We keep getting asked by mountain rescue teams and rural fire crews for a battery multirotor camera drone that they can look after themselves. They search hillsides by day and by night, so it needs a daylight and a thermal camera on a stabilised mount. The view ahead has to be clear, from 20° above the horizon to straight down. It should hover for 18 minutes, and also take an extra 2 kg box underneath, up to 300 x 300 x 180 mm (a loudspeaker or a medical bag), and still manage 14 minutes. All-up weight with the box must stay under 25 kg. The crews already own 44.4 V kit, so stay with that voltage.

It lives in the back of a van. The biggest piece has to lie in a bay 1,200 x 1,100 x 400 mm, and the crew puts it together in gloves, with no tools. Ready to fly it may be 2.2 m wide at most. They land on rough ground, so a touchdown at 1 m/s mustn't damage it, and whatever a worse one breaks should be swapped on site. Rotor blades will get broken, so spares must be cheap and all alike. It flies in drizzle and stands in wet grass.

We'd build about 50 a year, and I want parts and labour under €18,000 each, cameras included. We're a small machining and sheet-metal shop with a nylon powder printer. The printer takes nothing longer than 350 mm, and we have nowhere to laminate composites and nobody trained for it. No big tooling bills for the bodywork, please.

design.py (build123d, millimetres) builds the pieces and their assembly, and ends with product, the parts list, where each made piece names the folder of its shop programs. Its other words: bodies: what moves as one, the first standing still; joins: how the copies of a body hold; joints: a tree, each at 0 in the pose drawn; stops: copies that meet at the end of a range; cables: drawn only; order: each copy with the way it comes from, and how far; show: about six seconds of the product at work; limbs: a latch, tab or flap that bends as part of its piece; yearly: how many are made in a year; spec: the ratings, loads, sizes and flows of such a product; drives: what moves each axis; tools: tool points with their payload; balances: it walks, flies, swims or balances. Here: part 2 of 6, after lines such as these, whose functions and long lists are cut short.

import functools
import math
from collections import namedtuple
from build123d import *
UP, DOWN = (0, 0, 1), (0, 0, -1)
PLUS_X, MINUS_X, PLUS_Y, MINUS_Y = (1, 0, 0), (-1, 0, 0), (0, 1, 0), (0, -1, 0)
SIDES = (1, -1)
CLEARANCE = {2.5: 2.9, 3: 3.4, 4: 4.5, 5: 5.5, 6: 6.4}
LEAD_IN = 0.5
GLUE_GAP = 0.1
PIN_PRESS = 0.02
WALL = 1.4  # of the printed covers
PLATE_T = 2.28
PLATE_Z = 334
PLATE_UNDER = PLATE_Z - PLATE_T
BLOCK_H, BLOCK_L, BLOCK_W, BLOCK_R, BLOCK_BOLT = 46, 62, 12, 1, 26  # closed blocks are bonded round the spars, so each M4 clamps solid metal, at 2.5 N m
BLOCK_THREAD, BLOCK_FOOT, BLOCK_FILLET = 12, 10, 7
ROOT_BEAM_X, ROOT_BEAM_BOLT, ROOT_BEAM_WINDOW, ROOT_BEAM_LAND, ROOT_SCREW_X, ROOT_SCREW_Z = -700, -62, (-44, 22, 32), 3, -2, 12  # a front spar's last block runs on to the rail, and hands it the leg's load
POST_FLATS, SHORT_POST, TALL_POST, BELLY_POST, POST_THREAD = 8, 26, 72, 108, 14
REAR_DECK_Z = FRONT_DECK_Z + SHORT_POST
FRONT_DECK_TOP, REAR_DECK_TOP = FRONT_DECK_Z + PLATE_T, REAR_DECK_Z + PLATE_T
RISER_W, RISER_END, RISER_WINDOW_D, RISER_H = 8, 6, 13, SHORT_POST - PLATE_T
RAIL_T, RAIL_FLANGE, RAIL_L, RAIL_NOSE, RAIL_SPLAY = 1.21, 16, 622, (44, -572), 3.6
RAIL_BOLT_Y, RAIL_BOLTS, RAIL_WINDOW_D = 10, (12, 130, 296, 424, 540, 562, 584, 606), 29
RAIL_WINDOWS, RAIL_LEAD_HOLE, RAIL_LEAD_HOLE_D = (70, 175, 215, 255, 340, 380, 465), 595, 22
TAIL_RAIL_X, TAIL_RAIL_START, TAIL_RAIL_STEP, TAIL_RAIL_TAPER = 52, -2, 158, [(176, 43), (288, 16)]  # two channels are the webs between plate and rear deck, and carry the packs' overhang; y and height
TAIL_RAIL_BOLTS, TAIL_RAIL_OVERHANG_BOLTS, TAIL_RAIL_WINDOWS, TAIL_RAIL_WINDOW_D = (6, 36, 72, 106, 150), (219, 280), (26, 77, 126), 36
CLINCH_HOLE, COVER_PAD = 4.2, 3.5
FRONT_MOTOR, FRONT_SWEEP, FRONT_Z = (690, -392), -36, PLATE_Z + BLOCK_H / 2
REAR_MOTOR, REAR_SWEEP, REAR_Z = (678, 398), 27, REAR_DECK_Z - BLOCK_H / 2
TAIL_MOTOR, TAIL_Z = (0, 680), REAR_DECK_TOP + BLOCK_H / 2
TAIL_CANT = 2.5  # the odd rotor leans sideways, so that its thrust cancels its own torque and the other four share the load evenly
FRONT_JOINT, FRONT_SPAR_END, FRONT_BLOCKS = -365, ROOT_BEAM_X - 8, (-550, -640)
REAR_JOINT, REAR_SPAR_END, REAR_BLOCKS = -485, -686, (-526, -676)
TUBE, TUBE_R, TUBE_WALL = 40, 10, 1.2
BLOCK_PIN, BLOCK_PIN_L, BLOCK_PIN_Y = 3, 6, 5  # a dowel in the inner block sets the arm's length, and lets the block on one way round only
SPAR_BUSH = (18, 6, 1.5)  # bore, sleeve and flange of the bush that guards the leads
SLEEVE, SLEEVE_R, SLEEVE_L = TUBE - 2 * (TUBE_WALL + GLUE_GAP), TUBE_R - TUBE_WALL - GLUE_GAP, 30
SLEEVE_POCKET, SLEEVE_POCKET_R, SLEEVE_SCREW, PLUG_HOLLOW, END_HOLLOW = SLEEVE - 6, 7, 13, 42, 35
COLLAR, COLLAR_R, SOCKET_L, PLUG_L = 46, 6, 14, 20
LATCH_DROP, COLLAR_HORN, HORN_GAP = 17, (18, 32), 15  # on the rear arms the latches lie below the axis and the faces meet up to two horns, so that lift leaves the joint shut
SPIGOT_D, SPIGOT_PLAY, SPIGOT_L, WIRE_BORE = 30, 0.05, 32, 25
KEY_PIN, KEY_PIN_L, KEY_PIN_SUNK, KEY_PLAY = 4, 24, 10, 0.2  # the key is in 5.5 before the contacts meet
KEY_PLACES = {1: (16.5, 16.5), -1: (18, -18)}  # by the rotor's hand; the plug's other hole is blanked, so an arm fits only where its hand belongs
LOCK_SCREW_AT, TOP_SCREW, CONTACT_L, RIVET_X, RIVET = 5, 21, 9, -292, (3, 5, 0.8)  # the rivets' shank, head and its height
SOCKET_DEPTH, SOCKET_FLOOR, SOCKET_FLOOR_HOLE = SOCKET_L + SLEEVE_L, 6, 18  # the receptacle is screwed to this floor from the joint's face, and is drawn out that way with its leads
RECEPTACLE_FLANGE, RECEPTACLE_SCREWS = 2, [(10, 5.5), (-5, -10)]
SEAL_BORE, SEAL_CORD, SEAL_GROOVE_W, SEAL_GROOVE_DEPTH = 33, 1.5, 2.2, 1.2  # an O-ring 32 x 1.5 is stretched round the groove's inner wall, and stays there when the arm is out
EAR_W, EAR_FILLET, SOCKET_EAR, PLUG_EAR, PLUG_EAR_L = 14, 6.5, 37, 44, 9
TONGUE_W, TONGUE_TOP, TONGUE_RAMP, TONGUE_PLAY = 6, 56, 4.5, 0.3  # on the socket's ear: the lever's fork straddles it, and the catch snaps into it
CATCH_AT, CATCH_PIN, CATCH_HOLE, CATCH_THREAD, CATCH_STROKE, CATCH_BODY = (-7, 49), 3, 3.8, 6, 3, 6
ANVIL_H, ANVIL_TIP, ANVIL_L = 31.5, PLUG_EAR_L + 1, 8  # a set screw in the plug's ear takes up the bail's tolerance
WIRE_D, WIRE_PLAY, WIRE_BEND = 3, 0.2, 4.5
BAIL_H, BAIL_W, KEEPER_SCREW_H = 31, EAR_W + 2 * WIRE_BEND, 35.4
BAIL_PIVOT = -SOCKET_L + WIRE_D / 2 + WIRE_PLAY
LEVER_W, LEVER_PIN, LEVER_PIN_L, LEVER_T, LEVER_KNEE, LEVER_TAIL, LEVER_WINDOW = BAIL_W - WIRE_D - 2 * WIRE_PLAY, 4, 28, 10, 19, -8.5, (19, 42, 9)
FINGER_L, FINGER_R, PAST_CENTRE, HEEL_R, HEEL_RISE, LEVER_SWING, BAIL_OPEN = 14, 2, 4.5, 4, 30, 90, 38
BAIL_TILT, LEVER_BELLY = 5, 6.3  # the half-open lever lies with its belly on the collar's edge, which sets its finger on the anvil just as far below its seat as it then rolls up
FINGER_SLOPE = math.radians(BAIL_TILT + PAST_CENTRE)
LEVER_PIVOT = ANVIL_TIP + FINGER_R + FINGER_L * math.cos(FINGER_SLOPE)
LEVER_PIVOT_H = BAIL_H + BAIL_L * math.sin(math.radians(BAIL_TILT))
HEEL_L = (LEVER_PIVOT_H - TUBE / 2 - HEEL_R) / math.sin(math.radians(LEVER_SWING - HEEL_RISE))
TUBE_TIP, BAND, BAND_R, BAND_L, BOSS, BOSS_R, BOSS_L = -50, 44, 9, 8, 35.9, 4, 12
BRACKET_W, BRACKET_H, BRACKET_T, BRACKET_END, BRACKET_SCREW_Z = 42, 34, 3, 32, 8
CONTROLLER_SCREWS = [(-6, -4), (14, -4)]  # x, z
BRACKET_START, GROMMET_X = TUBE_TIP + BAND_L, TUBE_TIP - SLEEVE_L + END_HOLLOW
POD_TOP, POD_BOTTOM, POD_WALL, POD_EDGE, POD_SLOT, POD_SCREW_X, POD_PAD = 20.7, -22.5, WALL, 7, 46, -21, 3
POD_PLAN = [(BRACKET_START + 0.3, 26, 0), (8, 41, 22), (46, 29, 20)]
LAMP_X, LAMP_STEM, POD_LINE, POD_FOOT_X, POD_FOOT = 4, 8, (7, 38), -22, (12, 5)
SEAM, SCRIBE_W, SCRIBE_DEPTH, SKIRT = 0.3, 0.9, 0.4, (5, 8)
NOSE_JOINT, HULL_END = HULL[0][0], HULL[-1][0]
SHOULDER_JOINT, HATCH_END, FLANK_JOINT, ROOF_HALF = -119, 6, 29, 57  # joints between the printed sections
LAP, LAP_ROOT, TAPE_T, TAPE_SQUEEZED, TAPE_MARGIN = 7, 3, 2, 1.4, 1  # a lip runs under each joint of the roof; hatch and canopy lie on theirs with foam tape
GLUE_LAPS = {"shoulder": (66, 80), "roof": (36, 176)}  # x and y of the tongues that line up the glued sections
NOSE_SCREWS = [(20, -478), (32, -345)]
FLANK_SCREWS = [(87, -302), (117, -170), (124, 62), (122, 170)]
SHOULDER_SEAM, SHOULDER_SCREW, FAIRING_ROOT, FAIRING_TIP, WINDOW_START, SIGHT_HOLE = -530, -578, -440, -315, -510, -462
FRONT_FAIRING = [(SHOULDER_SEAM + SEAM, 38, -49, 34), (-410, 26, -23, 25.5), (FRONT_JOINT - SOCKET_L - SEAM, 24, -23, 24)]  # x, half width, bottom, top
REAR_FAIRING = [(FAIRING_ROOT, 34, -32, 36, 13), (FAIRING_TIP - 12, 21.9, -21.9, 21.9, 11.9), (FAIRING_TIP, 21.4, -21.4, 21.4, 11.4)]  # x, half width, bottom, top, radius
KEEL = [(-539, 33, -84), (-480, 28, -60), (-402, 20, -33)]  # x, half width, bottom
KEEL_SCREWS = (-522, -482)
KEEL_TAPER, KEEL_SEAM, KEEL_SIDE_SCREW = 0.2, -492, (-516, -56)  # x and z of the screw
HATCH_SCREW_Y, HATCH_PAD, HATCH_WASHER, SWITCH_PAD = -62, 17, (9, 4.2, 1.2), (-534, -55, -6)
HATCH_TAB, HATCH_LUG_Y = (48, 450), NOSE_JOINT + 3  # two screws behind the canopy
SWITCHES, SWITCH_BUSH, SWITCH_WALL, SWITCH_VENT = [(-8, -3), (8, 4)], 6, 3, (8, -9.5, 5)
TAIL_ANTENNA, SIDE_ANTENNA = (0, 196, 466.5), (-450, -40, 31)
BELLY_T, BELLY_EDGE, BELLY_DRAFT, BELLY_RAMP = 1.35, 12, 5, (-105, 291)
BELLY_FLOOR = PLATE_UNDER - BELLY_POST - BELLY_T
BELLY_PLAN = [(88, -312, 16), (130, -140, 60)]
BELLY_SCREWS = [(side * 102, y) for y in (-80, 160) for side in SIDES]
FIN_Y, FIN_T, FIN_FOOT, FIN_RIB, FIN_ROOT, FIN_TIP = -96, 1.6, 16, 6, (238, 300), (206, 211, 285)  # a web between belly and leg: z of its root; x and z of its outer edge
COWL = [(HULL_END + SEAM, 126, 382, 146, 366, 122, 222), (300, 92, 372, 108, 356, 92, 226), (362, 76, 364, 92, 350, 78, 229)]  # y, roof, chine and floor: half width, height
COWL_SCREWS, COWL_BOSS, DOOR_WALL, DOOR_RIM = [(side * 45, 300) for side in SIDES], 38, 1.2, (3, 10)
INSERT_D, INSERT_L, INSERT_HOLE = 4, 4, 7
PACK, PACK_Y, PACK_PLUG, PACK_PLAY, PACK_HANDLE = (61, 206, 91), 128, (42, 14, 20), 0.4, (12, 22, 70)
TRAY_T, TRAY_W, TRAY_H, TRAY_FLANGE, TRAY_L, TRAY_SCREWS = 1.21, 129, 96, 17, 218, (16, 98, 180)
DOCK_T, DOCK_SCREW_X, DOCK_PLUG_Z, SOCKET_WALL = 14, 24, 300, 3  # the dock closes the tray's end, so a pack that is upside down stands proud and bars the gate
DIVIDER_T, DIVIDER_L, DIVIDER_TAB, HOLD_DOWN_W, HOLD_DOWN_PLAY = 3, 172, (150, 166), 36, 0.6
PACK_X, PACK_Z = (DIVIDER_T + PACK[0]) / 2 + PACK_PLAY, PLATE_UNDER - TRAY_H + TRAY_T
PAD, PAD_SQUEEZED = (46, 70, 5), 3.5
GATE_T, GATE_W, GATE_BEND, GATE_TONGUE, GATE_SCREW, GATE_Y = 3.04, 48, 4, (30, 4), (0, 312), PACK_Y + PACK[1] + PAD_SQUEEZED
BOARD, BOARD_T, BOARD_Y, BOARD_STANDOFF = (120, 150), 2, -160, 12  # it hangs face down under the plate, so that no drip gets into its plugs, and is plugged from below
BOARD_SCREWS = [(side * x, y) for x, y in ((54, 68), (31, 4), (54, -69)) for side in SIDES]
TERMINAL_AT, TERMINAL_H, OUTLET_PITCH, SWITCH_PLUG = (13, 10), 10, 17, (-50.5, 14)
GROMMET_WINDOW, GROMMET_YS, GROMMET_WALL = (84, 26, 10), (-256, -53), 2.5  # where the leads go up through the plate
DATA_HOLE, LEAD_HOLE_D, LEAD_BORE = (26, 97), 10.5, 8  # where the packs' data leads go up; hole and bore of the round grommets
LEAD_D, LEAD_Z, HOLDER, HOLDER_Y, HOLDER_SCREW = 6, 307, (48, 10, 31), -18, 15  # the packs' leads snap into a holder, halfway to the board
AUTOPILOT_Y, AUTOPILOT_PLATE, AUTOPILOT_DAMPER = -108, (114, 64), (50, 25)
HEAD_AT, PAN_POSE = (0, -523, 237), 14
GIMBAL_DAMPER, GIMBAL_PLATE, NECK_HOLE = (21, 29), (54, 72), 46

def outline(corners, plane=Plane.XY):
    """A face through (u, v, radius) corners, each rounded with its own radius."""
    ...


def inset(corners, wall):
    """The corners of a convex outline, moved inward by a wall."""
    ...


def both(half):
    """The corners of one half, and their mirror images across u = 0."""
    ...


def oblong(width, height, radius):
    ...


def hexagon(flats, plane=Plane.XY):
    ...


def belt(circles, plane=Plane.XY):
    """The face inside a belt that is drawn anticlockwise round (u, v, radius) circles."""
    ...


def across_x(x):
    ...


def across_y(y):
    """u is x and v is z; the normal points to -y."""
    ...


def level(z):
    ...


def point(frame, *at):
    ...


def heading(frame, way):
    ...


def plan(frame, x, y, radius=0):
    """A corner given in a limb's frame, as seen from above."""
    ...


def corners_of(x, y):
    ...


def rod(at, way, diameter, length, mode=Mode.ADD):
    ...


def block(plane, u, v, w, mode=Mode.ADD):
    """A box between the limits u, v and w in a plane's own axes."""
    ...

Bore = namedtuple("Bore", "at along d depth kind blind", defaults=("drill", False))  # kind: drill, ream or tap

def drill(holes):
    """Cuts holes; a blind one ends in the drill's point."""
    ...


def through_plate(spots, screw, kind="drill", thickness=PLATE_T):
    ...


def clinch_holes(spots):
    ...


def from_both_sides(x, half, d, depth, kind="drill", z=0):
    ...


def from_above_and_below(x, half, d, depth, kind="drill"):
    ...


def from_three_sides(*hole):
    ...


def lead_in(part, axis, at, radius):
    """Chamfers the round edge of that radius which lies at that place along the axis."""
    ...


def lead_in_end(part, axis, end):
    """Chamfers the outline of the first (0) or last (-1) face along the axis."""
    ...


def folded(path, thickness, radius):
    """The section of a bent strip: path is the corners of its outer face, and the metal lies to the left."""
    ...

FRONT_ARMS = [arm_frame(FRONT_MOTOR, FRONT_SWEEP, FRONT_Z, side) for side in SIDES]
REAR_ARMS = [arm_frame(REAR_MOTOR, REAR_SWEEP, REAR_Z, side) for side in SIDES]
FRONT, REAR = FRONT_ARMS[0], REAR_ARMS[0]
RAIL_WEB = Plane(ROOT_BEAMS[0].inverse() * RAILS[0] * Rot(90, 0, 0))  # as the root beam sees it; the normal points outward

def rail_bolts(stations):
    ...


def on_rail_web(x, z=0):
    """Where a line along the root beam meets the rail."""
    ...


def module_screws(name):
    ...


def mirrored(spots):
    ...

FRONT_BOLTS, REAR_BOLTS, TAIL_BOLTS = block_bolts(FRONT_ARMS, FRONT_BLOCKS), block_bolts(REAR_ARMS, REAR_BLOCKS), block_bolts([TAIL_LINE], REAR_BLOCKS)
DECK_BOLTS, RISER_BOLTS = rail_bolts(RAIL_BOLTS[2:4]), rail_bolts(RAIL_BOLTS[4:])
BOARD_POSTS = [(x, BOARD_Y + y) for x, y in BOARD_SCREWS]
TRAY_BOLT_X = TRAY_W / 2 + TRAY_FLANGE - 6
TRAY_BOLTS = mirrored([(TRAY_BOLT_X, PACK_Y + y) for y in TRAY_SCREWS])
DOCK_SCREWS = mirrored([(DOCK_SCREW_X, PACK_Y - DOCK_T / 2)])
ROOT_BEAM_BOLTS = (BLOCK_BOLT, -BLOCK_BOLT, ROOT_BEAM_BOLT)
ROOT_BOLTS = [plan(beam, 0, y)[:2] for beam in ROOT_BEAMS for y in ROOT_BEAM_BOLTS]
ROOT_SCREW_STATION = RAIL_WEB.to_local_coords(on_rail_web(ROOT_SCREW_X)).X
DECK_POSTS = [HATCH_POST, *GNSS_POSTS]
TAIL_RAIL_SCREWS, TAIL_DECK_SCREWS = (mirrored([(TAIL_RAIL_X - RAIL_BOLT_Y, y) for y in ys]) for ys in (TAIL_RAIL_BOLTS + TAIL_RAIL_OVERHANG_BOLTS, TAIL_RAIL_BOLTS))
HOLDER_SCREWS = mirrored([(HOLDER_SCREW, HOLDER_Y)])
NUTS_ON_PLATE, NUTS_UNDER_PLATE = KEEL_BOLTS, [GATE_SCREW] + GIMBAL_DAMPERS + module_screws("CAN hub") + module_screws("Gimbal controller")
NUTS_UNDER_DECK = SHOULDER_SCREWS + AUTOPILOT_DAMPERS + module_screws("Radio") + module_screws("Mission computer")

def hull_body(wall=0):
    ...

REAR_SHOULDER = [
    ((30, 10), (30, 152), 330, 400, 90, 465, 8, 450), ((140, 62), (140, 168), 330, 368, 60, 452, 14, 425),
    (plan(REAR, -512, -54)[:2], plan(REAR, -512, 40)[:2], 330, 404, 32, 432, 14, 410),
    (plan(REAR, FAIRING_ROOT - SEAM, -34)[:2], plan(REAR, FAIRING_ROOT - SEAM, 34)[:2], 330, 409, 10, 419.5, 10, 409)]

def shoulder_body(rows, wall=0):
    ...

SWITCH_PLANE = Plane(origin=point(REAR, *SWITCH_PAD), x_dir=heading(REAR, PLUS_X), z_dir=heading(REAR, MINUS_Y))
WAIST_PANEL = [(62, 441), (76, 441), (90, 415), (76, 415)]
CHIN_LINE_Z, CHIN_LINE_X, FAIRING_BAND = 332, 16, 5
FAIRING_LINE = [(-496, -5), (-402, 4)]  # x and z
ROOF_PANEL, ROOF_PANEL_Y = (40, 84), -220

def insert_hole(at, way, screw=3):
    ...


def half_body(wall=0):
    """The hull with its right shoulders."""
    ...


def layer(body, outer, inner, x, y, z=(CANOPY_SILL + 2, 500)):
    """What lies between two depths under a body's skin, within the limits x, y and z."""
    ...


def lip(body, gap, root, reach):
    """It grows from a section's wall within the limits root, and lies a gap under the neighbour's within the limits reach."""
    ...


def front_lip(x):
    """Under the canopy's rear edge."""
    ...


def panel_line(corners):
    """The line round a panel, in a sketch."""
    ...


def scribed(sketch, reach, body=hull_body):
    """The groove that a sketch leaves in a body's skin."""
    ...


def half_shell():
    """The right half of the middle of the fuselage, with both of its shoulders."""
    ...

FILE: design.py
@functools.cache
def rear_flank():
    with BuildSketch(across_x(ROOF_HALF + 2)) as line:
        panel_line(WAIST_PANEL)
    with BuildPart() as flank:
        add(half_shell())
        block(Plane.XY, (0, 400), (FLANK_JOINT + SEAM, 400), (200, 500), Mode.INTERSECT)
        add(scribed(line.sketch, 62, half_body), mode=Mode.SUBTRACT)
    return flank.part


def make_right_rear_flank():
    with BuildPart() as flank:
        add(rear_flank())
        extrude(outline(oblong(40, 32, 6), SWITCH_PLANE), -4)
        extrude(outline(oblong(34, 26, 4), SWITCH_PLANE), 6, mode=Mode.SUBTRACT)
        extrude(outline(oblong(34, 26, 4), SWITCH_PLANE.offset(-SWITCH_WALL)), -6, mode=Mode.SUBTRACT)
        for at in SWITCHES:
            rod(SWITCH_PLANE.from_local_coords(at), -SWITCH_PLANE.z_dir, SWITCH_BUSH + 0.4, 4, Mode.SUBTRACT)
        rod(SWITCH_PLANE.from_local_coords(SWITCH_VENT[:2]), -SWITCH_PLANE.z_dir, SWITCH_VENT[2], 4, Mode.SUBTRACT)
        foot = point(REAR, *SIDE_ANTENNA)
        extrude(outline(oblong(14, 20, 6), Plane(REAR * Pos(*SIDE_ANTENNA) * Pos(0, 3, 0))), -4)
        rod(foot, DOWN, 6.2, 5, Mode.SUBTRACT)
        rod(foot, UP, 12, 9, Mode.SUBTRACT)
    return flank.part


def make_left_rear_flank():
    return mirror(rear_flank(), Plane.YZ)


def make_top_hatch():
    seat, (x, z) = FRONT_DECK_TOP + TALL_POST, HATCH_TAB
    with BuildSketch(level(470)) as lines:
        with Locations((0, ROOF_PANEL_Y)):
            RectangleRounded(*ROOF_PANEL, 2)
            RectangleRounded(*(size - 2 * SCRIBE_W for size in ROOF_PANEL), 1, mode=Mode.SUBTRACT)
    with BuildPart() as room:
        add(hull_body(WALL))
        rod((0, HATCH_SCREW_Y, seat), UP, 20, 40, Mode.SUBTRACT)
        for side in SIDES:
            block(Plane.XY, (side * 20, side * 22), (NOSE_JOINT + 8, HATCH_END - 30), (470, 500), Mode.SUBTRACT)  # ribs
            block(Plane.XY, (side * (x - 7), side * (x + 6)), (NOSE_JOINT - 1, HATCH_LUG_Y), (z - 5, 500), Mode.SUBTRACT)
    with BuildPart() as hatch:
        add(hull_body())
        add(room.part, mode=Mode.SUBTRACT)
        block(Plane.XY, (SEAM - ROOF_HALF, ROOF_HALF - SEAM), (NOSE_JOINT, HATCH_END), (400, 500), Mode.INTERSECT)
        add(front_lip((SEAM - ROOF_HALF, ROOF_HALF - SEAM)))
        add(scribed(lines.sketch, 30), mode=Mode.SUBTRACT)
        rod((0, HATCH_SCREW_Y, seat), UP, CLEARANCE[4], 40, Mode.SUBTRACT)
        rod((0, HATCH_SCREW_Y, seat + HATCH_PAD), UP, 16, 40, Mode.SUBTRACT)
        drill([Bore((side * x, NOSE_JOINT, z), PLUS_Y, CLEARANCE[3], 4) for side in SIDES])
    return hatch.part


def make_hatch_seal():
    """Along the hatch's sides and rear edge."""
    outer, inner = ROOF_HALF - TAPE_MARGIN, ROOF_HALF - LAP + TAPE_MARGIN
    with BuildPart() as seal:
        add(layer(hull_body, WALL, WALL + TAPE_T, (-outer, outer), (HATCH_LUG_Y + TAPE_MARGIN, HATCH_END - TAPE_MARGIN)))
        block(Plane.XY, (-inner, inner), (NOSE_JOINT, HATCH_END - LAP + TAPE_MARGIN), (400, 500), Mode.SUBTRACT)
    return seal.part


def make_rear_roof():
    hood = both([(34, TAIL_Z + 26, 0), (24, TAIL_ANTENNA[2], 7)])
    under = [(u, v - 3 * (not radius), radius) for u, v, radius in inset(hood, WALL)]
    with BuildPart() as room:
        add(hull_body(WALL))
        add(rear := shoulder_body(REAR_SHOULDER, WALL))
        add(mirror(rear, Plane.YZ, mode=Mode.PRIVATE))
    with BuildPart() as roof:
        add(hull_body())
        add(rear := shoulder_body(REAR_SHOULDER))
        add(mirror(rear, Plane.YZ, mode=Mode.PRIVATE))
        add(room.part, mode=Mode.SUBTRACT)
        block(Plane.XY, (GLUE_GAP - ROOF_HALF, ROOF_HALF - GLUE_GAP), (HATCH_END + SEAM, 400), (384, 500), Mode.INTERSECT)
        block(Plane.XY, (-42, 42), (HULL_END - 4, HULL_END + 1), (300, TAIL_Z + 25), Mode.SUBTRACT)
        between = (LAP + SEAM - ROOF_HALF, ROOF_HALF - LAP - SEAM)
        add(lip(hull_body, TAPE_SQUEEZED, (between, (HATCH_END + SEAM, HATCH_END + SEAM + LAP_ROOT)), (between, (HATCH_END - LAP, HATCH_END + 1))))
        add(tongue := lip(half_body, GLUE_GAP, ((ROOF_HALF - LAP_ROOT, ROOF_HALF - GLUE_GAP), GLUE_LAPS["roof"], (420, 500)), ((ROOF_HALF - 1, ROOF_HALF + LAP), GLUE_LAPS["roof"], (420, 500))))
        add(mirror(tongue, Plane.YZ, mode=Mode.PRIVATE))
        reach = TAIL_MOTOR[1] + FAIRING_ROOT - SEAM - HULL_END + 1
        extrude(outline(hood, across_y(HULL_END - 1)), -reach)
        extrude(outline(under, across_y(HULL_END)), -reach, mode=Mode.SUBTRACT)
        rod(TAIL_ANTENNA, DOWN, 6.2, 5, Mode.SUBTRACT)
    return roof.part


def cowl_section(row, wall=0):
    y, roof, top, chine, chine_z, floor, bottom = row
    return outline(inset(both([(floor, bottom, 12), (chine, 285, 12), (chine, chine_z, 5), (roof, top, 8)]), wall), across_y(y))


def make_battery_door():
    def rim_row(behind):
        return [a + (b - a) * behind / (COWL[1][0] - COWL[0][0]) for a, b in zip(*COWL[:2])]

    with BuildPart() as room:
        loft([cowl_section((y, *row[1:]), DOOR_WALL) for row, y in zip(COWL, (COWL[0][0] - 0.5, COWL[1][0], COWL[2][0] - DOOR_WALL))], ruled=True)
        for x, y in COWL_SCREWS:
            rod((x, y, PLATE_Z + SHORT_POST), UP, 12, 40, Mode.SUBTRACT)
    with BuildPart() as door:
        loft([cowl_section(row) for row in COWL], ruled=True)
        add(room.part, mode=Mode.SUBTRACT)
        loft([cowl_section(rim_row(y), DOOR_WALL / 2) for y in (0, DOOR_RIM[1])], ruled=True)
        loft([cowl_section(rim_row(y), DOOR_RIM[0]) for y in (0, DOOR_RIM[1])], ruled=True, mode=Mode.SUBTRACT)
        for x, y in COWL_SCREWS:
            rod((x, y, PLATE_Z + COWL_BOSS), DOWN, 16, 4)
            rod((x, y, PLATE_Z + COWL_BOSS), UP, 20, 9, Mode.SUBTRACT)
            rod((x, y, PLATE_Z), UP, CLEARANCE[4], 60, Mode.SUBTRACT)
        with BuildSketch(across_y(COWL[2][0] + 1)):  # the cooling air leaves here
            with Locations((0, 347)), GridLocations(12, 1, 10, 1):
                SlotOverall(18, 5, rotation=90)
        extrude(amount=4, mode=Mode.SUBTRACT)
    return door.part


def make_pack_pad():
    with BuildPart() as pad:
        extrude(outline(oblong(*PAD[:2], 6)), PAD[2])
    return pad.part


@functools.cache
def belly_body(wall=0, rim=PLATE_UNDER - 2.5):
    """The belly, run on past the hull's end."""
    lean = math.tan(math.radians(BELLY_DRAFT))
    corners = both([*BELLY_PLAN, (BELLY_PLAN[-1][0], HULL_END + 50, 30)])
    ramp = Vector(0, BELLY_RAMP[1] - BELLY_FLOOR, BELLY_RAMP[0] - BELLY_PLAN[0][1]).normalized()
    with BuildPart() as belly:
        sections = [[(u, v, radius - wall) for (u, v, _), (*_, radius) in zip(inset(corners, wall + lean * (PLATE_UNDER - z)), corners)] for z in (BELLY_FLOOR + wall, rim)]
        loft([outline(section, level(z)) for section, z in zip(sections, (BELLY_FLOOR + wall, rim))], ruled=True)
        split(bisect_by=Plane(origin=Vector(0, BELLY_RAMP[0], BELLY_FLOOR) + ramp * wall, z_dir=ramp))
        floor, slope = (belly.faces().filter_by(Plane(origin=(0, 0, 0), z_dir=way)).sort_by(Axis.Z)[0] for way in (UP, ramp))
        fillet([e for e in floor.edges() if e in slope.edges()], 60 - wall)
        fillet([e for e in belly.faces().filter_by(Plane.XY).sort_by(Axis.Z)[0].edges() if abs(e.center().X) > 1], BELLY_EDGE - wall)
    return belly.part


BELLY_HOLES = [Bore((x, y, BELLY_FLOOR), UP, CLEARANCE[4], BELLY_T) for x, y in BELLY_SCREWS]
BELLY_HOLES += [Bore((x, y, BELLY_FLOOR), UP, 8, BELLY_T) for x in (-60, -30, 0, 30, 60) for y in (-70, -45)]  # vents and drains


def make_belly():
    with BuildPart() as belly:
        add(belly_body())
        add(belly_body(BELLY_T, PLATE_Z), mode=Mode.SUBTRACT)
        split(bisect_by=across_y(HULL_END))
        drill(BELLY_HOLES)
    return belly.part


def make_belly_fin():
    """The right one, about y = 0; its foot lies on the belly's side."""
    (low, high), (tip, bottom, top) = FIN_ROOT, FIN_TIP
    root = [(BELLY_PLAN[-1][0] + GLUE_GAP - math.tan(math.radians(BELLY_DRAFT)) * (PLATE_UNDER - z), z, 0) for z in (high, (low + high) / 2, low)]
    with BuildPart() as fin:
        extrude(outline([root[0], root[2], (tip, bottom, 3), (tip, top, 3)], Plane.XZ), FIN_T / 2, both=True)
        extrude(outline(folded([root[0][:2], root[2][:2]], WALL, 0), Plane.XZ), FIN_FOOT / 2, both=True)
        extrude(outline(folded([(root[1][0] + 1, root[1][1]), (tip - 3, bottom + 3)], FIN_T, 0), Plane.XZ), FIN_RIB / 2, both=True)
    return fin.part


FAIRING_SCREW = FRONT_JOINT - SOCKET_L - SLEEVE_SCREW
FAIRING_PAD = 3.6


def make_front_fairing():
    def body(wall):
        with BuildPart() as solid:
            loft([outline(inset(both([(half, bottom - 3 * wall, 0), (half, top, 8)]), wall), across_x(x)) for x, half, bottom, top in FRONT_FAIRING], ruled=True)
        return solid.part

    with BuildPart() as room:
        add(body(WALL))
        for side in SIDES:
            rod((FAIRING_SCREW, side * TUBE / 2, 0), (0, side, 0), 14, 10, Mode.SUBTRACT)
        rod((FAIRING_SCREW, 0, TUBE / 2), UP, 14, 10, Mode.SUBTRACT)
        block(Plane.XY, (SHOULDER_SEAM + 12, SHOULDER_SEAM + 14), (-40, 40), (TUBE / 2, 40), Mode.SUBTRACT)  # a rib rests on the spar
    with BuildPart() as fairing:
        add(body(0))
        add(room.part, mode=Mode.SUBTRACT)
        add(scribed(outline(folded(FAIRING_LINE, SCRIBE_W, 0), across_y(50)), 100, body), mode=Mode.SUBTRACT)
        add(scribed(outline(oblong(80, 80, 0), across_x(FRONT_FAIRING[-1][0] - FAIRING_BAND)), SCRIBE_W, body), mode=Mode.SUBTRACT)
        drill(from_three_sides(FAIRING_SCREW, 30, CLEARANCE[3], 12) + from_three_sides(FAIRING_SCREW, 30, 7, 30 - TUBE / 2 - FAIRING_PAD))
    return fairing.part


KEEL_TOP = PLATE_UNDER - FRONT_Z


def keel_side(side):
    """At the screw in the keel's side; the normal points outward."""
    ((x0, half0, _), (x1, half1, _)), (x, z) = KEEL[:2], KEEL_SIDE_SCREW
    slope = (half1 - half0) / (x1 - x0)
    return Plane(origin=(x, side * (half0 + slope * (x - x0) - KEEL_TAPER * (KEEL_TOP - z)), z), z_dir=(-slope, side, -KEEL_TAPER))


def make_keel():
    def body(wall, ends=0):
        with BuildPart() as solid:
            loft([outline(inset(both([(half - KEEL_TAPER * (KEEL_TOP - bottom), bottom, 4), (half, KEEL_TOP + 2 * wall, 0)]), wall), across_x(x + shift))
                  for (x, half, bottom), shift in zip(KEEL, (ends, 0, -ends))], ruled=True)
        return solid.part

    with BuildPart() as room:
        add(body(WALL, WALL))
        for x in KEEL_SCREWS:
            rod((x, 0, KEEL_TOP + 5), DOWN, 11, 80, Mode.SUBTRACT)
        for plane in map(keel_side, SIDES):
            rod(plane.origin, -plane.z_dir, 10, INSERT_HOLE + WALL, Mode.SUBTRACT)
    with BuildPart() as keel:
        add(body(0))
        add(room.part, mode=Mode.SUBTRACT)
        add(scribed(outline(window_at(0, KEEL_TOP - 42, 80, 80, 0), across_x(KEEL_SEAM)), SCRIBE_W, body), mode=Mode.SUBTRACT)
        for x in KEEL_SCREWS:
            rod((x, 0, KEEL_TOP), DOWN, CLEARANCE[3], 5, Mode.SUBTRACT)
            rod((x, 0, KEEL_TOP - COVER_PAD), DOWN, 7.5, 80, Mode.SUBTRACT)
        for plane in map(keel_side, SIDES):
            rod(plane.offset(1).origin, -plane.z_dir, INSERT_D + 1, INSERT_HOLE + 1, Mode.SUBTRACT)
    return keel.part


def make_rear_fairing():
    def section(row, wall=0, shift=0):
        x, half, bottom, top, radius = row
        return outline(inset(both([(half, bottom, radius), (half, top, radius)]), wall), across_x(x + shift))

    with BuildPart() as fairing:
        loft([section(row) for row in REAR_FAIRING], ruled=True)
        loft([section(REAR_FAIRING[0], POD_WALL + 0.4, WALL), section(REAR_FAIRING[1], POD_WALL - 0.1, -2)], ruled=True, mode=Mode.SUBTRACT)
        extrude(outline(oblong(TUBE + 0.2, TUBE + 0.2, TUBE_R + 0.1), across_x(FAIRING_ROOT)), FAIRING_TIP - FAIRING_ROOT, mode=Mode.SUBTRACT)
    return fairing.part


def make_pod():
    half = [(x, -y, radius) for x, y, radius in POD_PLAN]
    corners = [*half, *reversed(POD_PLAN)]
    mouth = POD_PLAN[0][0]
    with BuildPart() as room:
        extrude(outline([(mouth if not radius else u, v, radius) for u, v, radius in inset(corners, POD_WALL)], level(POD_BOTTOM + POD_WALL)), POD_TOP - POD_BOTTOM - 2 * POD_WALL)
        fillet([e for e in room.edges().filter_by(Plane.XY) if e.center().X > mouth + 0.1], POD_EDGE - POD_WALL)
        for side in SIDES:
            rod((POD_SCREW_X, side * BRACKET_W / 2, 0), (0, side, 0), 10, 25, Mode.SUBTRACT)
    with BuildPart() as pod:
        extrude(outline(corners, level(POD_BOTTOM)), POD_TOP - POD_BOTTOM)
        fillet([e for e in pod.edges().filter_by(Plane.XY) if e.center().X > mouth + 0.1], POD_EDGE)
        add(room.part, mode=Mode.SUBTRACT)
        block(Plane.XY, (mouth - 1, CONTROLLER_SCREWS[-1][0] + 4), (-POD_SLOT / 2, POD_SLOT / 2), (10, 30), Mode.SUBTRACT)
        block(Plane.XY, (mouth, BRACKET_END + SEAM), (-BRACKET_W / 2 - SEAM, BRACKET_W / 2 + SEAM), (10, 30), Mode.SUBTRACT)
        drill(from_both_sides(POD_SCREW_X, 45, CLEARANCE[3], 25) + from_both_sides(POD_SCREW_X, 45, 6.4, 45 - BRACKET_W / 2 - POD_PAD))
        rod((LAMP_X, 0, POD_BOTTOM), UP, LAMP_STEM + 0.2, 3, Mode.SUBTRACT)
        with BuildSketch(level(POD_BOTTOM)):  # air for the speed controller
            with Locations([(x, side * 22) for x in (2, 10, 18) for side in SIDES]):
                SlotOverall(12, 3.5, rotation=90)
        extrude(amount=3, mode=Mode.SUBTRACT)
        drill([hole._replace(at=(*hole.at[:2], POD_TOP), along=DOWN) for hole in BASE_VENTS])  # and on into the motor
        for side in SIDES:
            (x0, y0, _), (x1, y1, _) = POD_PLAN[:2]
            along = Vector(x1 - x0, side * (y1 - y0))
            block(Plane(origin=(x0, side * y0, 0), x_dir=along, z_dir=Vector(UP).cross(along) * side), POD_LINE, (-SCRIBE_W / 2, SCRIBE_W / 2), (-SCRIBE_DEPTH, 1), Mode.SUBTRACT)
    return pod.part


# ---------------------------------------------------------------- frame

def flat_plate(corners, openings, holes, thickness=PLATE_T):
    with BuildPart() as plate:
        extrude(outline(corners), thickness)
        for opening in openings:
            extrude(outline(opening), thickness, mode=Mode.SUBTRACT)
        drill(holes)
    return plate.part


def window_at(x, y, width, length, radius=8):
    return [(x + u, y + v, r) for u, v, r in oblong(width, length, radius)]


def windows(rows):
    """Middle, width and length of each; one that is off the centre line has a twin."""
    return [window_at(u, y, width, length) for x, y, width, length in rows for u in sorted({x, -x})]


SPAR_WINDOWS = [[plan(arm, x, y, r) for x, y, r in window_at(-608, 0, 38, 36)] for arm in FRONT_ARMS]
REAR_WINDOWS = [[plan(arm, x, y, r) for x, y, r in window_at(-598, 0, 112, 40)] for arm in REAR_ARMS]
LOWER_PLATE_HOLES = [
    *through_plate(FRONT_BOLTS + ROOT_BOLTS + REAR_BOLTS + TAIL_BOLTS + BELLY_SCREWS + COWL_SCREWS, 4),
    *through_plate(rail_bolts(RAIL_BOLTS) + mirrored(NOSE_SCREWS) + mirrored(FLANK_SCREWS) + TRAY_BOLTS + DOCK_SCREWS + TAIL_RAIL_SCREWS + HOLDER_SCREWS, 3),
    *clinch_holes(NUTS_ON_PLATE + NUTS_UNDER_PLATE + BOARD_POSTS), Bore((0, HEAD_AT[1], PLATE_T), DOWN, NECK_HOLE, PLATE_T),
    *(Bore((x, y, PLATE_T), DOWN, LEAD_HOLE_D, PLATE_T) for x, y in mirrored([DATA_HOLE]))]


def make_lower_plate():
    half = [(RAIL_NOSE[0], RAIL_NOSE[1], 3), (52, -450, 40), (60, -345, 20), (92, -312, 6), (104, -245, 40), (129, -140, 20), (180, -110, 20), plan(FRONT, -540, -32, 4), plan(FRONT, -530, -14, 8),
            plan(FRONT, -472, -12, 6), plan(FRONT, -472, 12, 6), plan(FRONT, -530, 14, 8), plan(FRONT, -540, 33, 4), plan(FRONT, -660, 34, 20), (133, 66, 8), plan(REAR, -516, -34, 5),
            plan(REAR, -516, 33, 5), (136, 162, 6), (130, 176, 6), (92, 190, 20), (84, 320, 8)]
    middle = [(0, -458, 52, 24), (0, -410, 60, 46), (0, -345, 48, 52), (0, -296, 76, 28), (0, -196, 84, 60), (0, -114, 84, 64), (0, 10, 34, 32), (0, 62, 54, 42), (0, 230, 58, 124)]
    openings = windows([*middle, (79, -272, 20, 40), (86, -211, 28, 66), (100, -124, 42, 62), (150, -78, 48, 36)]) + [window_at(0, y, *GROMMET_WINDOW) for y in GROMMET_YS]
    return flat_plate(both(half), openings + SPAR_WINDOWS + REAR_WINDOWS, LOWER_PLATE_HOLES)


FRONT_DECK_HOLES = [*through_plate(FRONT_BOLTS + ROOT_BOLTS + DECK_POSTS, 4), *through_plate(DECK_BOLTS + RISER_BOLTS, 3), *clinch_holes(NUTS_UNDER_DECK)]


def make_front_deck():
    half = [(62, -288, 6), (78, -120, 30), (110, -48, 30), plan(FRONT, -610, -31, 20), plan(FRONT, -543, -31, 3), plan(FRONT, -543, 31, 3), plan(FRONT, FRONT_SPAR_END, 31, 8), (62, 44, 6), (58, -4, 5)]
    return flat_plate(both(half), windows([(0, AUTOPILOT_Y - 8, 80, 64), (0, -262, 80, 34), (28, -195, 44, 62), (0, -43, 36, 20)]) + SPAR_WINDOWS, FRONT_DECK_HOLES)


REAR_DECK_HOLES = [*through_plate(REAR_BOLTS + TAIL_BOLTS, 4), *through_plate(RISER_BOLTS + TAIL_DECK_SCREWS, 3)]

def make_rear_deck():
    half = [(30, -8, 8), (52, -42, 6), (80, -42, 6), (86, 54, 20), plan(REAR, -672, -32, 8), plan(REAR, -654, -14, 12), plan(REAR, -560, -14, 12), plan(REAR, -536, -32, 6), plan(REAR, -518, -32, 4), plan(REAR, -518, 31, 4), (90, 128, 30), (56, 164, 8)]
    return flat_plate(both(half), [window_at(0, 80, 68, 116, 20)], REAR_DECK_HOLES)


RAIL_PATH = [(RAIL_FLANGE, BLOCK_H / 2), (0, BLOCK_H / 2), (0, -BLOCK_H / 2), (RAIL_FLANGE, -BLOCK_H / 2)]
RAIL_HOLES = [Bore((x, RAIL_BOLT_Y, side * BLOCK_H / 2), (0, 0, -side), CLINCH_HOLE, RAIL_T) for x in RAIL_BOLTS for side in SIDES]
ROOT_SCREW_HOLES = [Bore((ROOT_SCREW_STATION, RAIL_T, side * ROOT_SCREW_Z), MINUS_Y, CLEARANCE[4], RAIL_T) for side in SIDES]


def make_rail():
    with BuildPart() as rail:
        extrude(outline(folded(RAIL_PATH, RAIL_T, RAIL_T), Plane.YZ), RAIL_L)
        drill(RAIL_HOLES + ROOT_SCREW_HOLES + [Bore((x, 0, 0), PLUS_Y, RAIL_WINDOW_D, RAIL_T) for x in RAIL_WINDOWS] + [Bore((RAIL_LEAD_HOLE, 0, 0), PLUS_Y, RAIL_LEAD_HOLE_D, RAIL_T)])
    return rail.part


TAIL_RAIL_PATH = [(TAIL_RAIL_X - RAIL_FLANGE, PLATE_Z), (TAIL_RAIL_X, PLATE_Z), (TAIL_RAIL_X, REAR_DECK_Z), (TAIL_RAIL_X - RAIL_FLANGE, REAR_DECK_Z)]


def tail_rail_plane(side):
    return Plane(origin=(0, 0, 0), x_dir=(side, 0, 0), z_dir=(0, -side, 0))


def tail_rail_holes(side):
    return [Bore((x, y, z), way, CLINCH_HOLE, RAIL_T) for spots, z, way in ((TAIL_RAIL_SCREWS, PLATE_Z, UP), (TAIL_DECK_SCREWS, REAR_DECK_Z, DOWN)) for x, y in spots if x * side > 0]


def make_right_tail_rail():
    end = TAIL_RAIL_TAPER[-1][0]
    cut = [(TAIL_RAIL_STEP, REAR_DECK_Z, 0), (TAIL_RAIL_STEP, REAR_DECK_Z - 4 * RAIL_T, 0), *((y, PLATE_Z + height, 0) for y, height in TAIL_RAIL_TAPER), (end, REAR_DECK_Z, 0)]
    with BuildPart() as rail:
        extrude(outline(folded(TAIL_RAIL_PATH, RAIL_T, RAIL_T), across_y(end)), end - TAIL_RAIL_START)
        extrude(outline(cut, Plane.YZ), TAIL_RAIL_X, mode=Mode.SUBTRACT)
        drill(tail_rail_holes(1) + [Bore((TAIL_RAIL_X, y, (PLATE_Z + REAR_DECK_Z) / 2), MINUS_X, TAIL_RAIL_WINDOW_D, RAIL_T) for y in TAIL_RAIL_WINDOWS])
    return rail.part


def make_left_tail_rail():
    return mirror(make_right_tail_rail(), Plane.YZ)


TRAY_PATH = [(-TRAY_W / 2 - TRAY_FLANGE, -TRAY_T), (-TRAY_W / 2, -TRAY_T), (-TRAY_W / 2, -TRAY_H), (TRAY_W / 2, -TRAY_H), (TRAY_W / 2, -TRAY_T), (TRAY_W / 2 + TRAY_FLANGE, -TRAY_T)]


def make_battery_tray():
    with BuildPart() as tray:
        extrude(outline(folded(TRAY_PATH, TRAY_T, TRAY_T), Plane.XZ), -TRAY_L)
        drill([Bore((side * TRAY_BOLT_X, y, 0), DOWN, CLEARANCE[3], TRAY_T) for y in TRAY_SCREWS for side in SIDES])
        for share in (0.26, 0.74):
            extrude(outline(window_at(share * TRAY_L, -TRAY_H / 2, 76, 62, 12), Plane.YZ), TRAY_W, both=True, mode=Mode.SUBTRACT)
            for side in SIDES:
                extrude(outline(window_at(side * PACK_X, share * TRAY_L, 36, 76, 12), level(-TRAY_H)), TRAY_T, mode=Mode.SUBTRACT)
        for y, width, length in ((sum(DIVIDER_TAB) / 2, DIVIDER_T, DIVIDER_TAB[1] - DIVIDER_TAB[0] + 1), (GATE_Y + GATE_T / 2 - PACK_Y, GATE_TONGUE[0], GATE_T)):
            extrude(outline(window_at(0, y, width + 0.4, length + 0.4, 0.2), level(-TRAY_H)), TRAY_T, mode=Mode.SUBTRACT)
    return tray.part


def make_battery_dock():
    """Its divider guides each pack to its socket, and the divider's flange holds both down."""
    top, half, end = PLATE_UNDER, TRAY_W / 2 - TRAY_T, PACK_Y + DIVIDER_L
    socket = (PACK_PLUG[0] + 2 * (SOCKET_WALL + GLUE_GAP), PACK_PLUG[2] + 2 * (SOCKET_WALL + GLUE_GAP))
    with BuildPart() as dock:
        extrude(outline(both([(half, PACK_Z, 3), (half, top - 7, 2), (half - 7, top, 2)]), across_y(PACK_Y)), DOCK_T)
        extrude(outline(both([(DIVIDER_T / 2, PACK_Y, 0), (DIVIDER_T / 2, end - 6, 0), (0.5, end, 0)]), level(PACK_Z)), top - PACK_Z)
        under = PACK_Z + PACK[2] + HOLD_DOWN_PLAY
        extrude(outline([(PACK_Y, under, 0), (end - 8, under, 0), (end, top - 1.2, 0), (end, top, 0), (PACK_Y, top, 0)], Plane.YZ), HOLD_DOWN_W / 2, both=True)
        block(Plane(origin=(0, PACK_Y, PACK_Z)), (-DIVIDER_T / 2, DIVIDER_T / 2), DIVIDER_TAB, (-TRAY_T - 1, 0))
        for share in (0.26, 0.7):
            extrude(outline(window_at(PACK_Y + share * DIVIDER_L, PACK_Z + PACK[2] / 2, 60, 60, 12), Plane.YZ), DIVIDER_T, both=True, mode=Mode.SUBTRACT)
        for x in (-PACK_X, PACK_X):
            extrude(outline(window_at(x, DOCK_PLUG_Z, *socket, 0.5), across_y(PACK_Y)), DOCK_T, mode=Mode.SUBTRACT)
            extrude(outline(window_at(x, DOCK_PLUG_Z, *(size + 4 for size in socket), 0.5), across_y(PACK_Y)), 2.5, mode=Mode.SUBTRACT)
            extrude(outline(window_at(x, PACK_Z + 24, 58, 43, 4), across_y(PACK_Y - 2)), DOCK_T, mode=Mode.SUBTRACT)
        for x, y in DOCK_SCREWS:
            insert_hole((x, y, top), DOWN)
    return dock.part


GATE_FOOT = PACK_Z - TRAY_T - GATE_TONGUE[1]
GATE_PATH = [(GATE_Y + GATE_T, GATE_FOOT), (GATE_Y + GATE_T, PLATE_Z + GATE_T), (GATE_SCREW[1] - 8, PLATE_Z + GATE_T)]


def make_pack_gate():
    """Its tongue stands in the tray's floor, and a thumb screw holds its flange on the plate."""
    with BuildPart() as gate:
        extrude(outline(folded(GATE_PATH, GATE_T, GATE_BEND), Plane.YZ), GATE_W / 2, both=True)
        for side in SIDES:
            block(Plane.XY, (side * GATE_TONGUE[0] / 2, side * GATE_W), (0, 400), (GATE_FOOT, PACK_Z + 1), Mode.SUBTRACT)
        drill([Bore((*GATE_SCREW, PLATE_Z), UP, CLEARANCE[3], GATE_T)])
    return gate.part


LEAD_XS = [TERMINAL_AT[0] + side * (LEAD_D + 0.4) / 2 for side in SIDES]


def make_lead_holder():
    width, length, height = HOLDER
    with BuildPart() as holder:
        extrude(outline(window_at(0, PLATE_UNDER - height / 2, width, height, 3), across_y(HOLDER_Y)), length / 2, both=True)
        with BuildSketch(across_y(HOLDER_Y)):
            with Locations([(side * TERMINAL_AT[0], LEAD_Z) for side in SIDES]):
                SlotCenterToCenter(LEAD_XS[0] - LEAD_XS[1], LEAD_D + 0.4)
                Rectangle(LEAD_D - 1, height, align=(Align.CENTER, Align.MAX))
        extrude(amount=length, both=True, mode=Mode.SUBTRACT)
        for x, y in HOLDER_SCREWS:
            insert_hole((x, y, PLATE_UNDER), DOWN)
    return holder.part


def block_threads(ys, foot=-BLOCK_H / 2):
    return [Bore((0, y, z), way, 4, BLOCK_THREAD, "tap", True) for y in ys for z, way in ((BLOCK_H / 2, DOWN), (foot, UP))]


def spar_seat(cant=0):
    return outline(oblong(TUBE + 2 * GLUE_GAP, TUBE + 2 * GLUE_GAP, TUBE_R + GLUE_GAP), Plane.YZ).rotate(Axis.X, cant)


def pin_hole(cant=0):
    lean = Rot(cant, 0, 0)
    return Bore(tuple(point(lean, 0, BLOCK_PIN_Y, BLOCK_H / 2)), tuple(heading(lean, DOWN)), BLOCK_PIN + GLUE_GAP, (BLOCK_H - TUBE) / 2)


Block = namedtuple("Block", "corners holes cant windows", defaults=(0, ()))
BLOCK_HOLES = [Bore((0, y, z), (0, 0, -z / abs(z)), CLEARANCE[4], BLOCK_H / 2) for y, z in corners_of(BLOCK_BOLT, BLOCK_H / 2)]
BLOCK_SOLE, BLOCK_ARCH = PLATE_Z - REAR_Z, BLOCK_L / 2 - BLOCK_FOOT
ROOT_BEAM_END = on_rail_web(BLOCK_W / 2 - ROOT_BEAM_LAND).Y
BLOCKS = {
    "Spar block": Block(oblong(BLOCK_L, BLOCK_H, BLOCK_R), [*BLOCK_HOLES, pin_hole()]),
    "Tail block": Block(oblong(BLOCK_L, BLOCK_H, BLOCK_R), [*BLOCK_HOLES, pin_hole(TAIL_CANT)], TAIL_CANT),
    "Rear block": Block(both([(BLOCK_ARCH, -BLOCK_H / 2, BLOCK_FILLET), (BLOCK_ARCH, BLOCK_SOLE, BLOCK_R), (BLOCK_L / 2, BLOCK_SOLE, BLOCK_R), (BLOCK_L / 2, BLOCK_H / 2, BLOCK_R)]),
                        [*block_threads((BLOCK_BOLT, -BLOCK_BOLT), BLOCK_SOLE), pin_hole()]),
    "Root beam": Block(window_at((BLOCK_L / 2 + ROOT_BEAM_END) / 2, 0, BLOCK_L / 2 - ROOT_BEAM_END, BLOCK_H, BLOCK_R), block_threads(ROOT_BEAM_BOLTS),
                       windows=[window_at(ROOT_BEAM_WINDOW[0], 0, *ROOT_BEAM_WINDOW[1:], BLOCK_FILLET)])}
ROOT_THREADS = [Bore(tuple(on_rail_web(ROOT_SCREW_X, side * ROOT_SCREW_Z)), tuple(RAIL_WEB.z_dir), 4, BLOCK_W - 1, "tap") for side in SIDES]


def make_block(name):
    """Across the spar, which runs along x."""
    corners, holes, cant, openings = BLOCKS[name]
    with BuildPart() as part:
        extrude(outline(corners, Plane.YZ), BLOCK_W / 2, both=True)
        extrude(spar_seat(cant), BLOCK_W / 2, both=True, mode=Mode.SUBTRACT)
        chamfer(part.faces().sort_by(Axis.X)[-1].inner_wires()[0].edges(), LEAD_IN)
        for opening in openings:
            extrude(outline(opening, Plane.YZ), BLOCK_W / 2, both=True, mode=Mode.SUBTRACT)
        drill(holes)
    return part.part


def make_root_beam():
    """Its bevel is screwed to the right rail's web; turned over, it is the left one."""
    with BuildPart() as beam:
        add(make_block("Root beam"))
        split(bisect_by=RAIL_WEB)
        drill(ROOT_THREADS)
    return beam.part


def post_holes(length, top=4):
    if length < 3 * POST_THREAD:
        return [Bore((0, 0, length), DOWN, 4, length, "tap")]
    return [Bore((0, 0, length), DOWN, top, POST_THREAD * top / 4, "tap", True), Bore((0, 0, 0), UP, 4, POST_THREAD, "tap", True)]


def make_post(length, top=4):
    with BuildPart() as post:
        extrude(hexagon(POST_FLATS), length)
        drill(post_holes(length, top))
    return post.part


RISER_XS = [x - RAIL_BOLTS[4] for x in RAIL_BOLTS[4:]]
RISER_HOLES = through_plate([(x, 0) for x in RISER_XS], 3, thickness=RISER_H)
RISER_WINDOWS = [Bore(((a + b) / 2, -RISER_W / 2, RISER_H / 2), PLUS_Y, RISER_WINDOW_D, RISER_W) for a, b in zip(RISER_XS, RISER_XS[1:])]


def riser_outline():
    return outline(window_at(RISER_XS[-1] / 2, 0, RISER_XS[-1] + 2 * RISER_END, RISER_W, 2))


def make_deck_riser():
    """It stands over the rail, and takes the shear between the two decks."""
    with BuildPart() as riser:
        extrude(riser_outline(), RISER_H)
        drill(RISER_HOLES + RISER_WINDOWS)
    return riser.part


AUTOPILOT_PLATE_HOLES = [*through_plate(corners_of(*AUTOPILOT_DAMPER), 3), *clinch_holes((x, y - AUTOPILOT_Y) for x, y in module_screws("Autopilot"))]


def make_autopilot_plate():
    return flat_plate(oblong(*AUTOPILOT_PLATE, 7), [window_at(side * 39, 0, 16, 30, 6) for side in SIDES], AUTOPILOT_PLATE_HOLES)


def make_power_board():
    with BuildPart() as board:
        extrude(outline(oblong(*BOARD, 3)), BOARD_T)
        drill([Bore((x, y, BOARD_T), DOWN, 3.2, BOARD_T) for x, y in BOARD_SCREWS])
    return board.part


# ---------------------------------------------------------------- arms

RIVET_HOLES = from_three_sides(RIVET_X, TUBE / 2, RIVET[0], TUBE_WALL)


def tube_holes(name):
    """A tube runs along x in its arm's frame."""
    (start, end), front, screw = TUBES[name], "Front" in name, (TUBE / 2, CLEARANCE[3], TUBE_WALL)
    if "spar" in name:
        pin = Bore(((FRONT_BLOCKS if front else REAR_BLOCKS)[-1], BLOCK_PIN_Y, TUBE / 2), DOWN, BLOCK_PIN + GLUE_GAP, TUBE_WALL)
        return [*(from_three_sides if front else from_both_sides)(end - SLEEVE_SCREW, *screw), pin]
    return from_both_sides(start + SLEEVE_SCREW, *screw) + from_above_and_below(start + TOP_SCREW, *screw) + from_three_sides(end - SLEEVE_SCREW, *screw) + RIVET_HOLES * (not front)


TUBES = {"Front spar": (FRONT_SPAR_END, FRONT_JOINT - SOCKET_L), "Rear spar": (REAR_SPAR_END, REAR_JOINT - SOCKET_L),
         "Front arm tube": (FRONT_JOINT + PLUG_L, TUBE_TIP), "Rear arm tube": (REAR_JOINT + PLUG_L, TUBE_TIP)}


def make_tube(name):
    start, end = TUBES[name]
    with BuildPart() as tube:
        with BuildSketch(across_x(start)):
            RectangleRounded(TUBE, TUBE, TUBE_R)
            RectangleRounded(TUBE - 2 * TUBE_WALL, TUBE - 2 * TUBE_WALL, TUBE_R - TUBE_WALL, mode=Mode.SUBTRACT)
        extrude(amount=end - start)
        drill(tube_holes(name))
    return tube.part


def make_spar_bush():
    """The spar's inner end is x = 0."""
    bore, length, flange = SPAR_BUSH
    with BuildPart() as bush:
        extrude(outline(oblong(SLEEVE, SLEEVE, SLEEVE_R), Plane.YZ), length)
        lead_in_end(bush, Axis.X, -1)
        extrude(outline(inset(oblong(SLEEVE, SLEEVE, SLEEVE_R), WALL), Plane.YZ), length, mode=Mode.SUBTRACT)
        extrude(outline(oblong(TUBE, TUBE, TUBE_R), Plane.YZ), -flange)
        rod((0, 0, 0), PLUS_X, bore + 6, length)
        rod((-flange, 0, 0), PLUS_X, bore, flange + length, Mode.SUBTRACT)
        fillet([e for e in bush.edges().filter_by(GeomType.CIRCLE) if abs(e.radius - bore / 2) < 0.01], 2)
    return bush.part


LATCH_FRAMES = {"Front": [Rot(roll, 0, 0) for roll in (0, 180)], "Rear": [Pos(0, 0, -LATCH_DROP) * Rot(roll, 0, 0) for roll in (90, -90)]}  # z points along the latch's ear
SOCKET_EAR_SIDE = [(EAR_W / 2, SOCKET_EAR, 2), (TONGUE_W / 2, SOCKET_EAR + (EAR_W - TONGUE_W) / 2, EAR_FILLET), (TONGUE_W / 2, TONGUE_TOP - TONGUE_RAMP, 1), (0.4, TONGUE_TOP, 0)]
PLUG_EAR_SIDE = [(EAR_W / 2, PLUG_EAR, 2)]


def eared(kind, ear):
    """A collar's outline, from the corners of half an ear: the front arms have their ears above and below, the others at the sides."""
    flank, corner = [(EAR_W / 2, COLLAR / 2, EAR_FILLET), *ear], (COLLAR / 2, COLLAR / 2, COLLAR_R)
    if kind == "Front":
        return both([*((u, -v, radius) for u, v, radius in reversed([corner, *flank])), corner, *flank])
    half, high = COLLAR_HORN
    horn = [(half, high, 2), (HORN_GAP / 2 + 1.5, high, 2), (HORN_GAP / 2, COLLAR / 2, EAR_FILLET)]
    return both([(half, -high, 3), *((v, -LATCH_DROP - u, radius) for u, v, radius in flank), *((v, u - LATCH_DROP, radius) for u, v, radius in reversed(flank)), corner, *horn])


def at_latches(kind, hole):
    return [hole._replace(at=tuple(point(frame, *hole.at)), along=tuple(heading(frame, hole.along))) for frame in LATCH_FRAMES[kind]]


def socket_side_holes(kind):
    return (from_three_sides if kind == "Front" else from_both_sides)(-SOCKET_L - SLEEVE_SCREW, SLEEVE / 2, 3, (SLEEVE - SPIGOT_D) / 2 + 0.5, "tap")


KEY_SEATS = [Bore((0, *at), MINUS_X, KEY_PIN - PIN_PRESS, KEY_PIN_SUNK + 0.5, "ream", True) for at in KEY_PLACES.values()]
KEEPER_HOLE = Bore((0, 0, KEEPER_SCREW_H), MINUS_X, 4, SOCKET_L, "tap")
RECEPTACLE_HOLES = [Bore((-SOCKET_DEPTH - SOCKET_FLOOR, *at), PLUS_X, 2.5, SOCKET_FLOOR, "tap") for at in RECEPTACLE_SCREWS]
FLOOR_HOLE = Bore((0, 0, 0), MINUS_X, SOCKET_FLOOR_HOLE, SOCKET_DEPTH + SOCKET_FLOOR)
TONGUE_HOLE = Bore((CATCH_AT[0], TONGUE_W / 2, CATCH_AT[1]), MINUS_Y, CATCH_HOLE, TONGUE_W)


def make_socket_collar(kind):
    """The joint's face is x = 0."""
    with BuildPart() as collar:
        extrude(outline(eared(kind, SOCKET_EAR_SIDE), Plane.YZ), -SOCKET_L)
        extrude(outline(oblong(SLEEVE, SLEEVE, SLEEVE_R), across_x(-SOCKET_L)), -SLEEVE_L - SOCKET_FLOOR)
        lead_in_end(collar, Axis.X, 0)
        rod((0, 0, 0), MINUS_X, SPIGOT_D, SOCKET_DEPTH, Mode.SUBTRACT)
        lead_in(collar, Axis.X, 0, SPIGOT_D / 2)
        with BuildSketch(Plane.YZ):
            Circle(SEAL_BORE / 2 + SEAL_GROOVE_W)
            Circle(SEAL_BORE / 2, mode=Mode.SUBTRACT)
        extrude(amount=-SEAL_GROOVE_DEPTH, mode=Mode.SUBTRACT)
        for frame in LATCH_FRAMES[kind]:
            block(Plane(frame).offset(BAIL_H), (-SOCKET_L, BAIL_PIVOT + WIRE_D / 2), (-EAR_W, EAR_W), (-(WIRE_D + WIRE_PLAY) / 2, (WIRE_D + WIRE_PLAY) / 2), Mode.SUBTRACT)
        drill([FLOOR_HOLE, *KEY_SEATS, *RECEPTACLE_HOLES, *socket_side_holes(kind), *at_latches(kind, KEEPER_HOLE), *at_latches(kind, TONGUE_HOLE)])
    return collar.part


KEY_HOLES = [Bore((0, *at), PLUS_X, KEY_PIN + KEY_PLAY, KEY_PIN_L - KEY_PIN_SUNK + 1, "drill", True) for at in KEY_PLACES.values()]
ANVIL_HOLE = Bore((0, 0, ANVIL_H), PLUS_X, 5, PLUG_EAR_L, "tap")
PLUG_SIDE_HOLES = [hole for holes, x in ((from_both_sides, SLEEVE_SCREW), (from_above_and_below, TOP_SCREW)) for hole in holes(PLUG_L + x, SLEEVE / 2, 3, (SLEEVE - SLEEVE_POCKET) / 2, "tap")]
LOCK_HOLES = from_both_sides(LOCK_SCREW_AT, COLLAR / 2, 3, (COLLAR - WIRE_BORE) / 2 + 0.5, "tap")


def make_plug_collar(kind):
    with BuildPart() as collar:
        extrude(outline(eared(kind, PLUG_EAR_SIDE), Plane.YZ), PLUG_EAR_L)
        extrude(outline(oblong(COLLAR, COLLAR, COLLAR_R), Plane.YZ), PLUG_L)
        extrude(outline(oblong(SLEEVE, SLEEVE, SLEEVE_R), across_x(PLUG_L)), SLEEVE_L)
        lead_in_end(collar, Axis.X, -1)
        rod((0, 0, 0), MINUS_X, SPIGOT_D - SPIGOT_PLAY, SPIGOT_L)
        lead_in(collar, Axis.X, -SPIGOT_L, (SPIGOT_D - SPIGOT_PLAY) / 2)
        rod((-SPIGOT_L, 0, 0), PLUS_X, WIRE_BORE, SPIGOT_L + PLUG_L, Mode.SUBTRACT)
        extrude(outline(oblong(SLEEVE_POCKET, SLEEVE_POCKET, SLEEVE_POCKET_R), across_x(PLUG_L + SLEEVE_L)), -PLUG_HOLLOW, mode=Mode.SUBTRACT)
        drill(KEY_HOLES + at_latches(kind, ANVIL_HOLE) + PLUG_SIDE_HOLES + LOCK_HOLES)
        lead_in(collar, Axis.X, 0, (KEY_PIN + KEY_PLAY) / 2)
    return collar.part


BRACKET_SCREW_X = BRACKET_START + BOSS_L / 2
TUBE_END_HOLES = from_three_sides(TUBE_TIP - SLEEVE_SCREW, SLEEVE / 2, 3, (SLEEVE - SLEEVE_POCKET) / 2, "tap")
BOSS_HOLES = [hole for side in SIDES for hole in from_both_sides(BRACKET_SCREW_X, BOSS / 2, 3, BOSS / 2 - 7, "tap", side * BRACKET_SCREW_Z)]


def make_tube_end():
    with BuildPart() as end:
        extrude(outline(oblong(SLEEVE, SLEEVE, SLEEVE_R), across_x(TUBE_TIP)), -SLEEVE_L)
        lead_in_end(end, Axis.X, 0)
        extrude(outline(oblong(BAND, BAND, BAND_R), across_x(TUBE_TIP)), BAND_L)
        extrude(outline(oblong(BOSS, BOSS, BOSS_R), across_x(BRACKET_START)), BOSS_L)
        rod((TUBE_TIP, 0, 0), PLUS_X, WIRE_BORE, BAND_L + BOSS_L, Mode.SUBTRACT)
        extrude(outline(oblong(SLEEVE_POCKET, SLEEVE_POCKET, SLEEVE_POCKET_R), across_x(TUBE_TIP - SLEEVE_L)), END_HOLLOW, mode=Mode.SUBTRACT)
        drill(TUBE_END_HOLES + BOSS_HOLES)
    return end.part


LEVER_FORK, FORK_END = TONGUE_W + 2 * TONGUE_PLAY, 1
LEVER_HOLES = [Bore((x, LEVER_W / 2, z), MINUS_Y, d, LEVER_W, kind) for x, z, d, kind in (
    (LEVER_PIVOT, LEVER_PIVOT_H, LEVER_PIN + GLUE_GAP, "drill"), (*LEVER_WINDOW, "drill"), (*CATCH_AT, CATCH_THREAD, "tap"))]


def lever_outline():
    finger = (ANVIL_TIP + FINGER_R, LEVER_PIVOT_H - FINGER_L * math.sin(FINGER_SLOPE), FINGER_R)
    heel = (LEVER_PIVOT + HEEL_L * math.cos(math.radians(HEEL_RISE)), LEVER_PIVOT_H + HEEL_L * math.sin(math.radians(HEEL_RISE)), HEEL_R)
    knee, tail = ((x, PLUG_EAR + LEVER_T / 2, LEVER_T / 2) for x in (LEVER_KNEE, LEVER_TAIL))
    with BuildSketch() as side:
        add(belt([finger, (LEVER_PIVOT, LEVER_PIVOT_H, LEVER_BELLY), heel, knee]))
        add(belt([tail, knee]))
        fillet([v for v in side.vertices() if sharp(side, v)], 3.3)
    return across_y(LEVER_W / 2) * side.face()


def make_latch_lever():
    """Drawn shut, on its collar. Its finger rolls up the anvil and past dead centre, until its tail lies on the plug's ear."""
    with BuildPart() as lever:
        extrude(lever_outline(), LEVER_W, dir=MINUS_Y)
        block(Plane.XY, (-SOCKET_L, FORK_END), (-LEVER_FORK / 2, LEVER_FORK / 2), (BAIL_H, TONGUE_TOP), Mode.SUBTRACT)
        drill(LEVER_HOLES)
    return lever.part
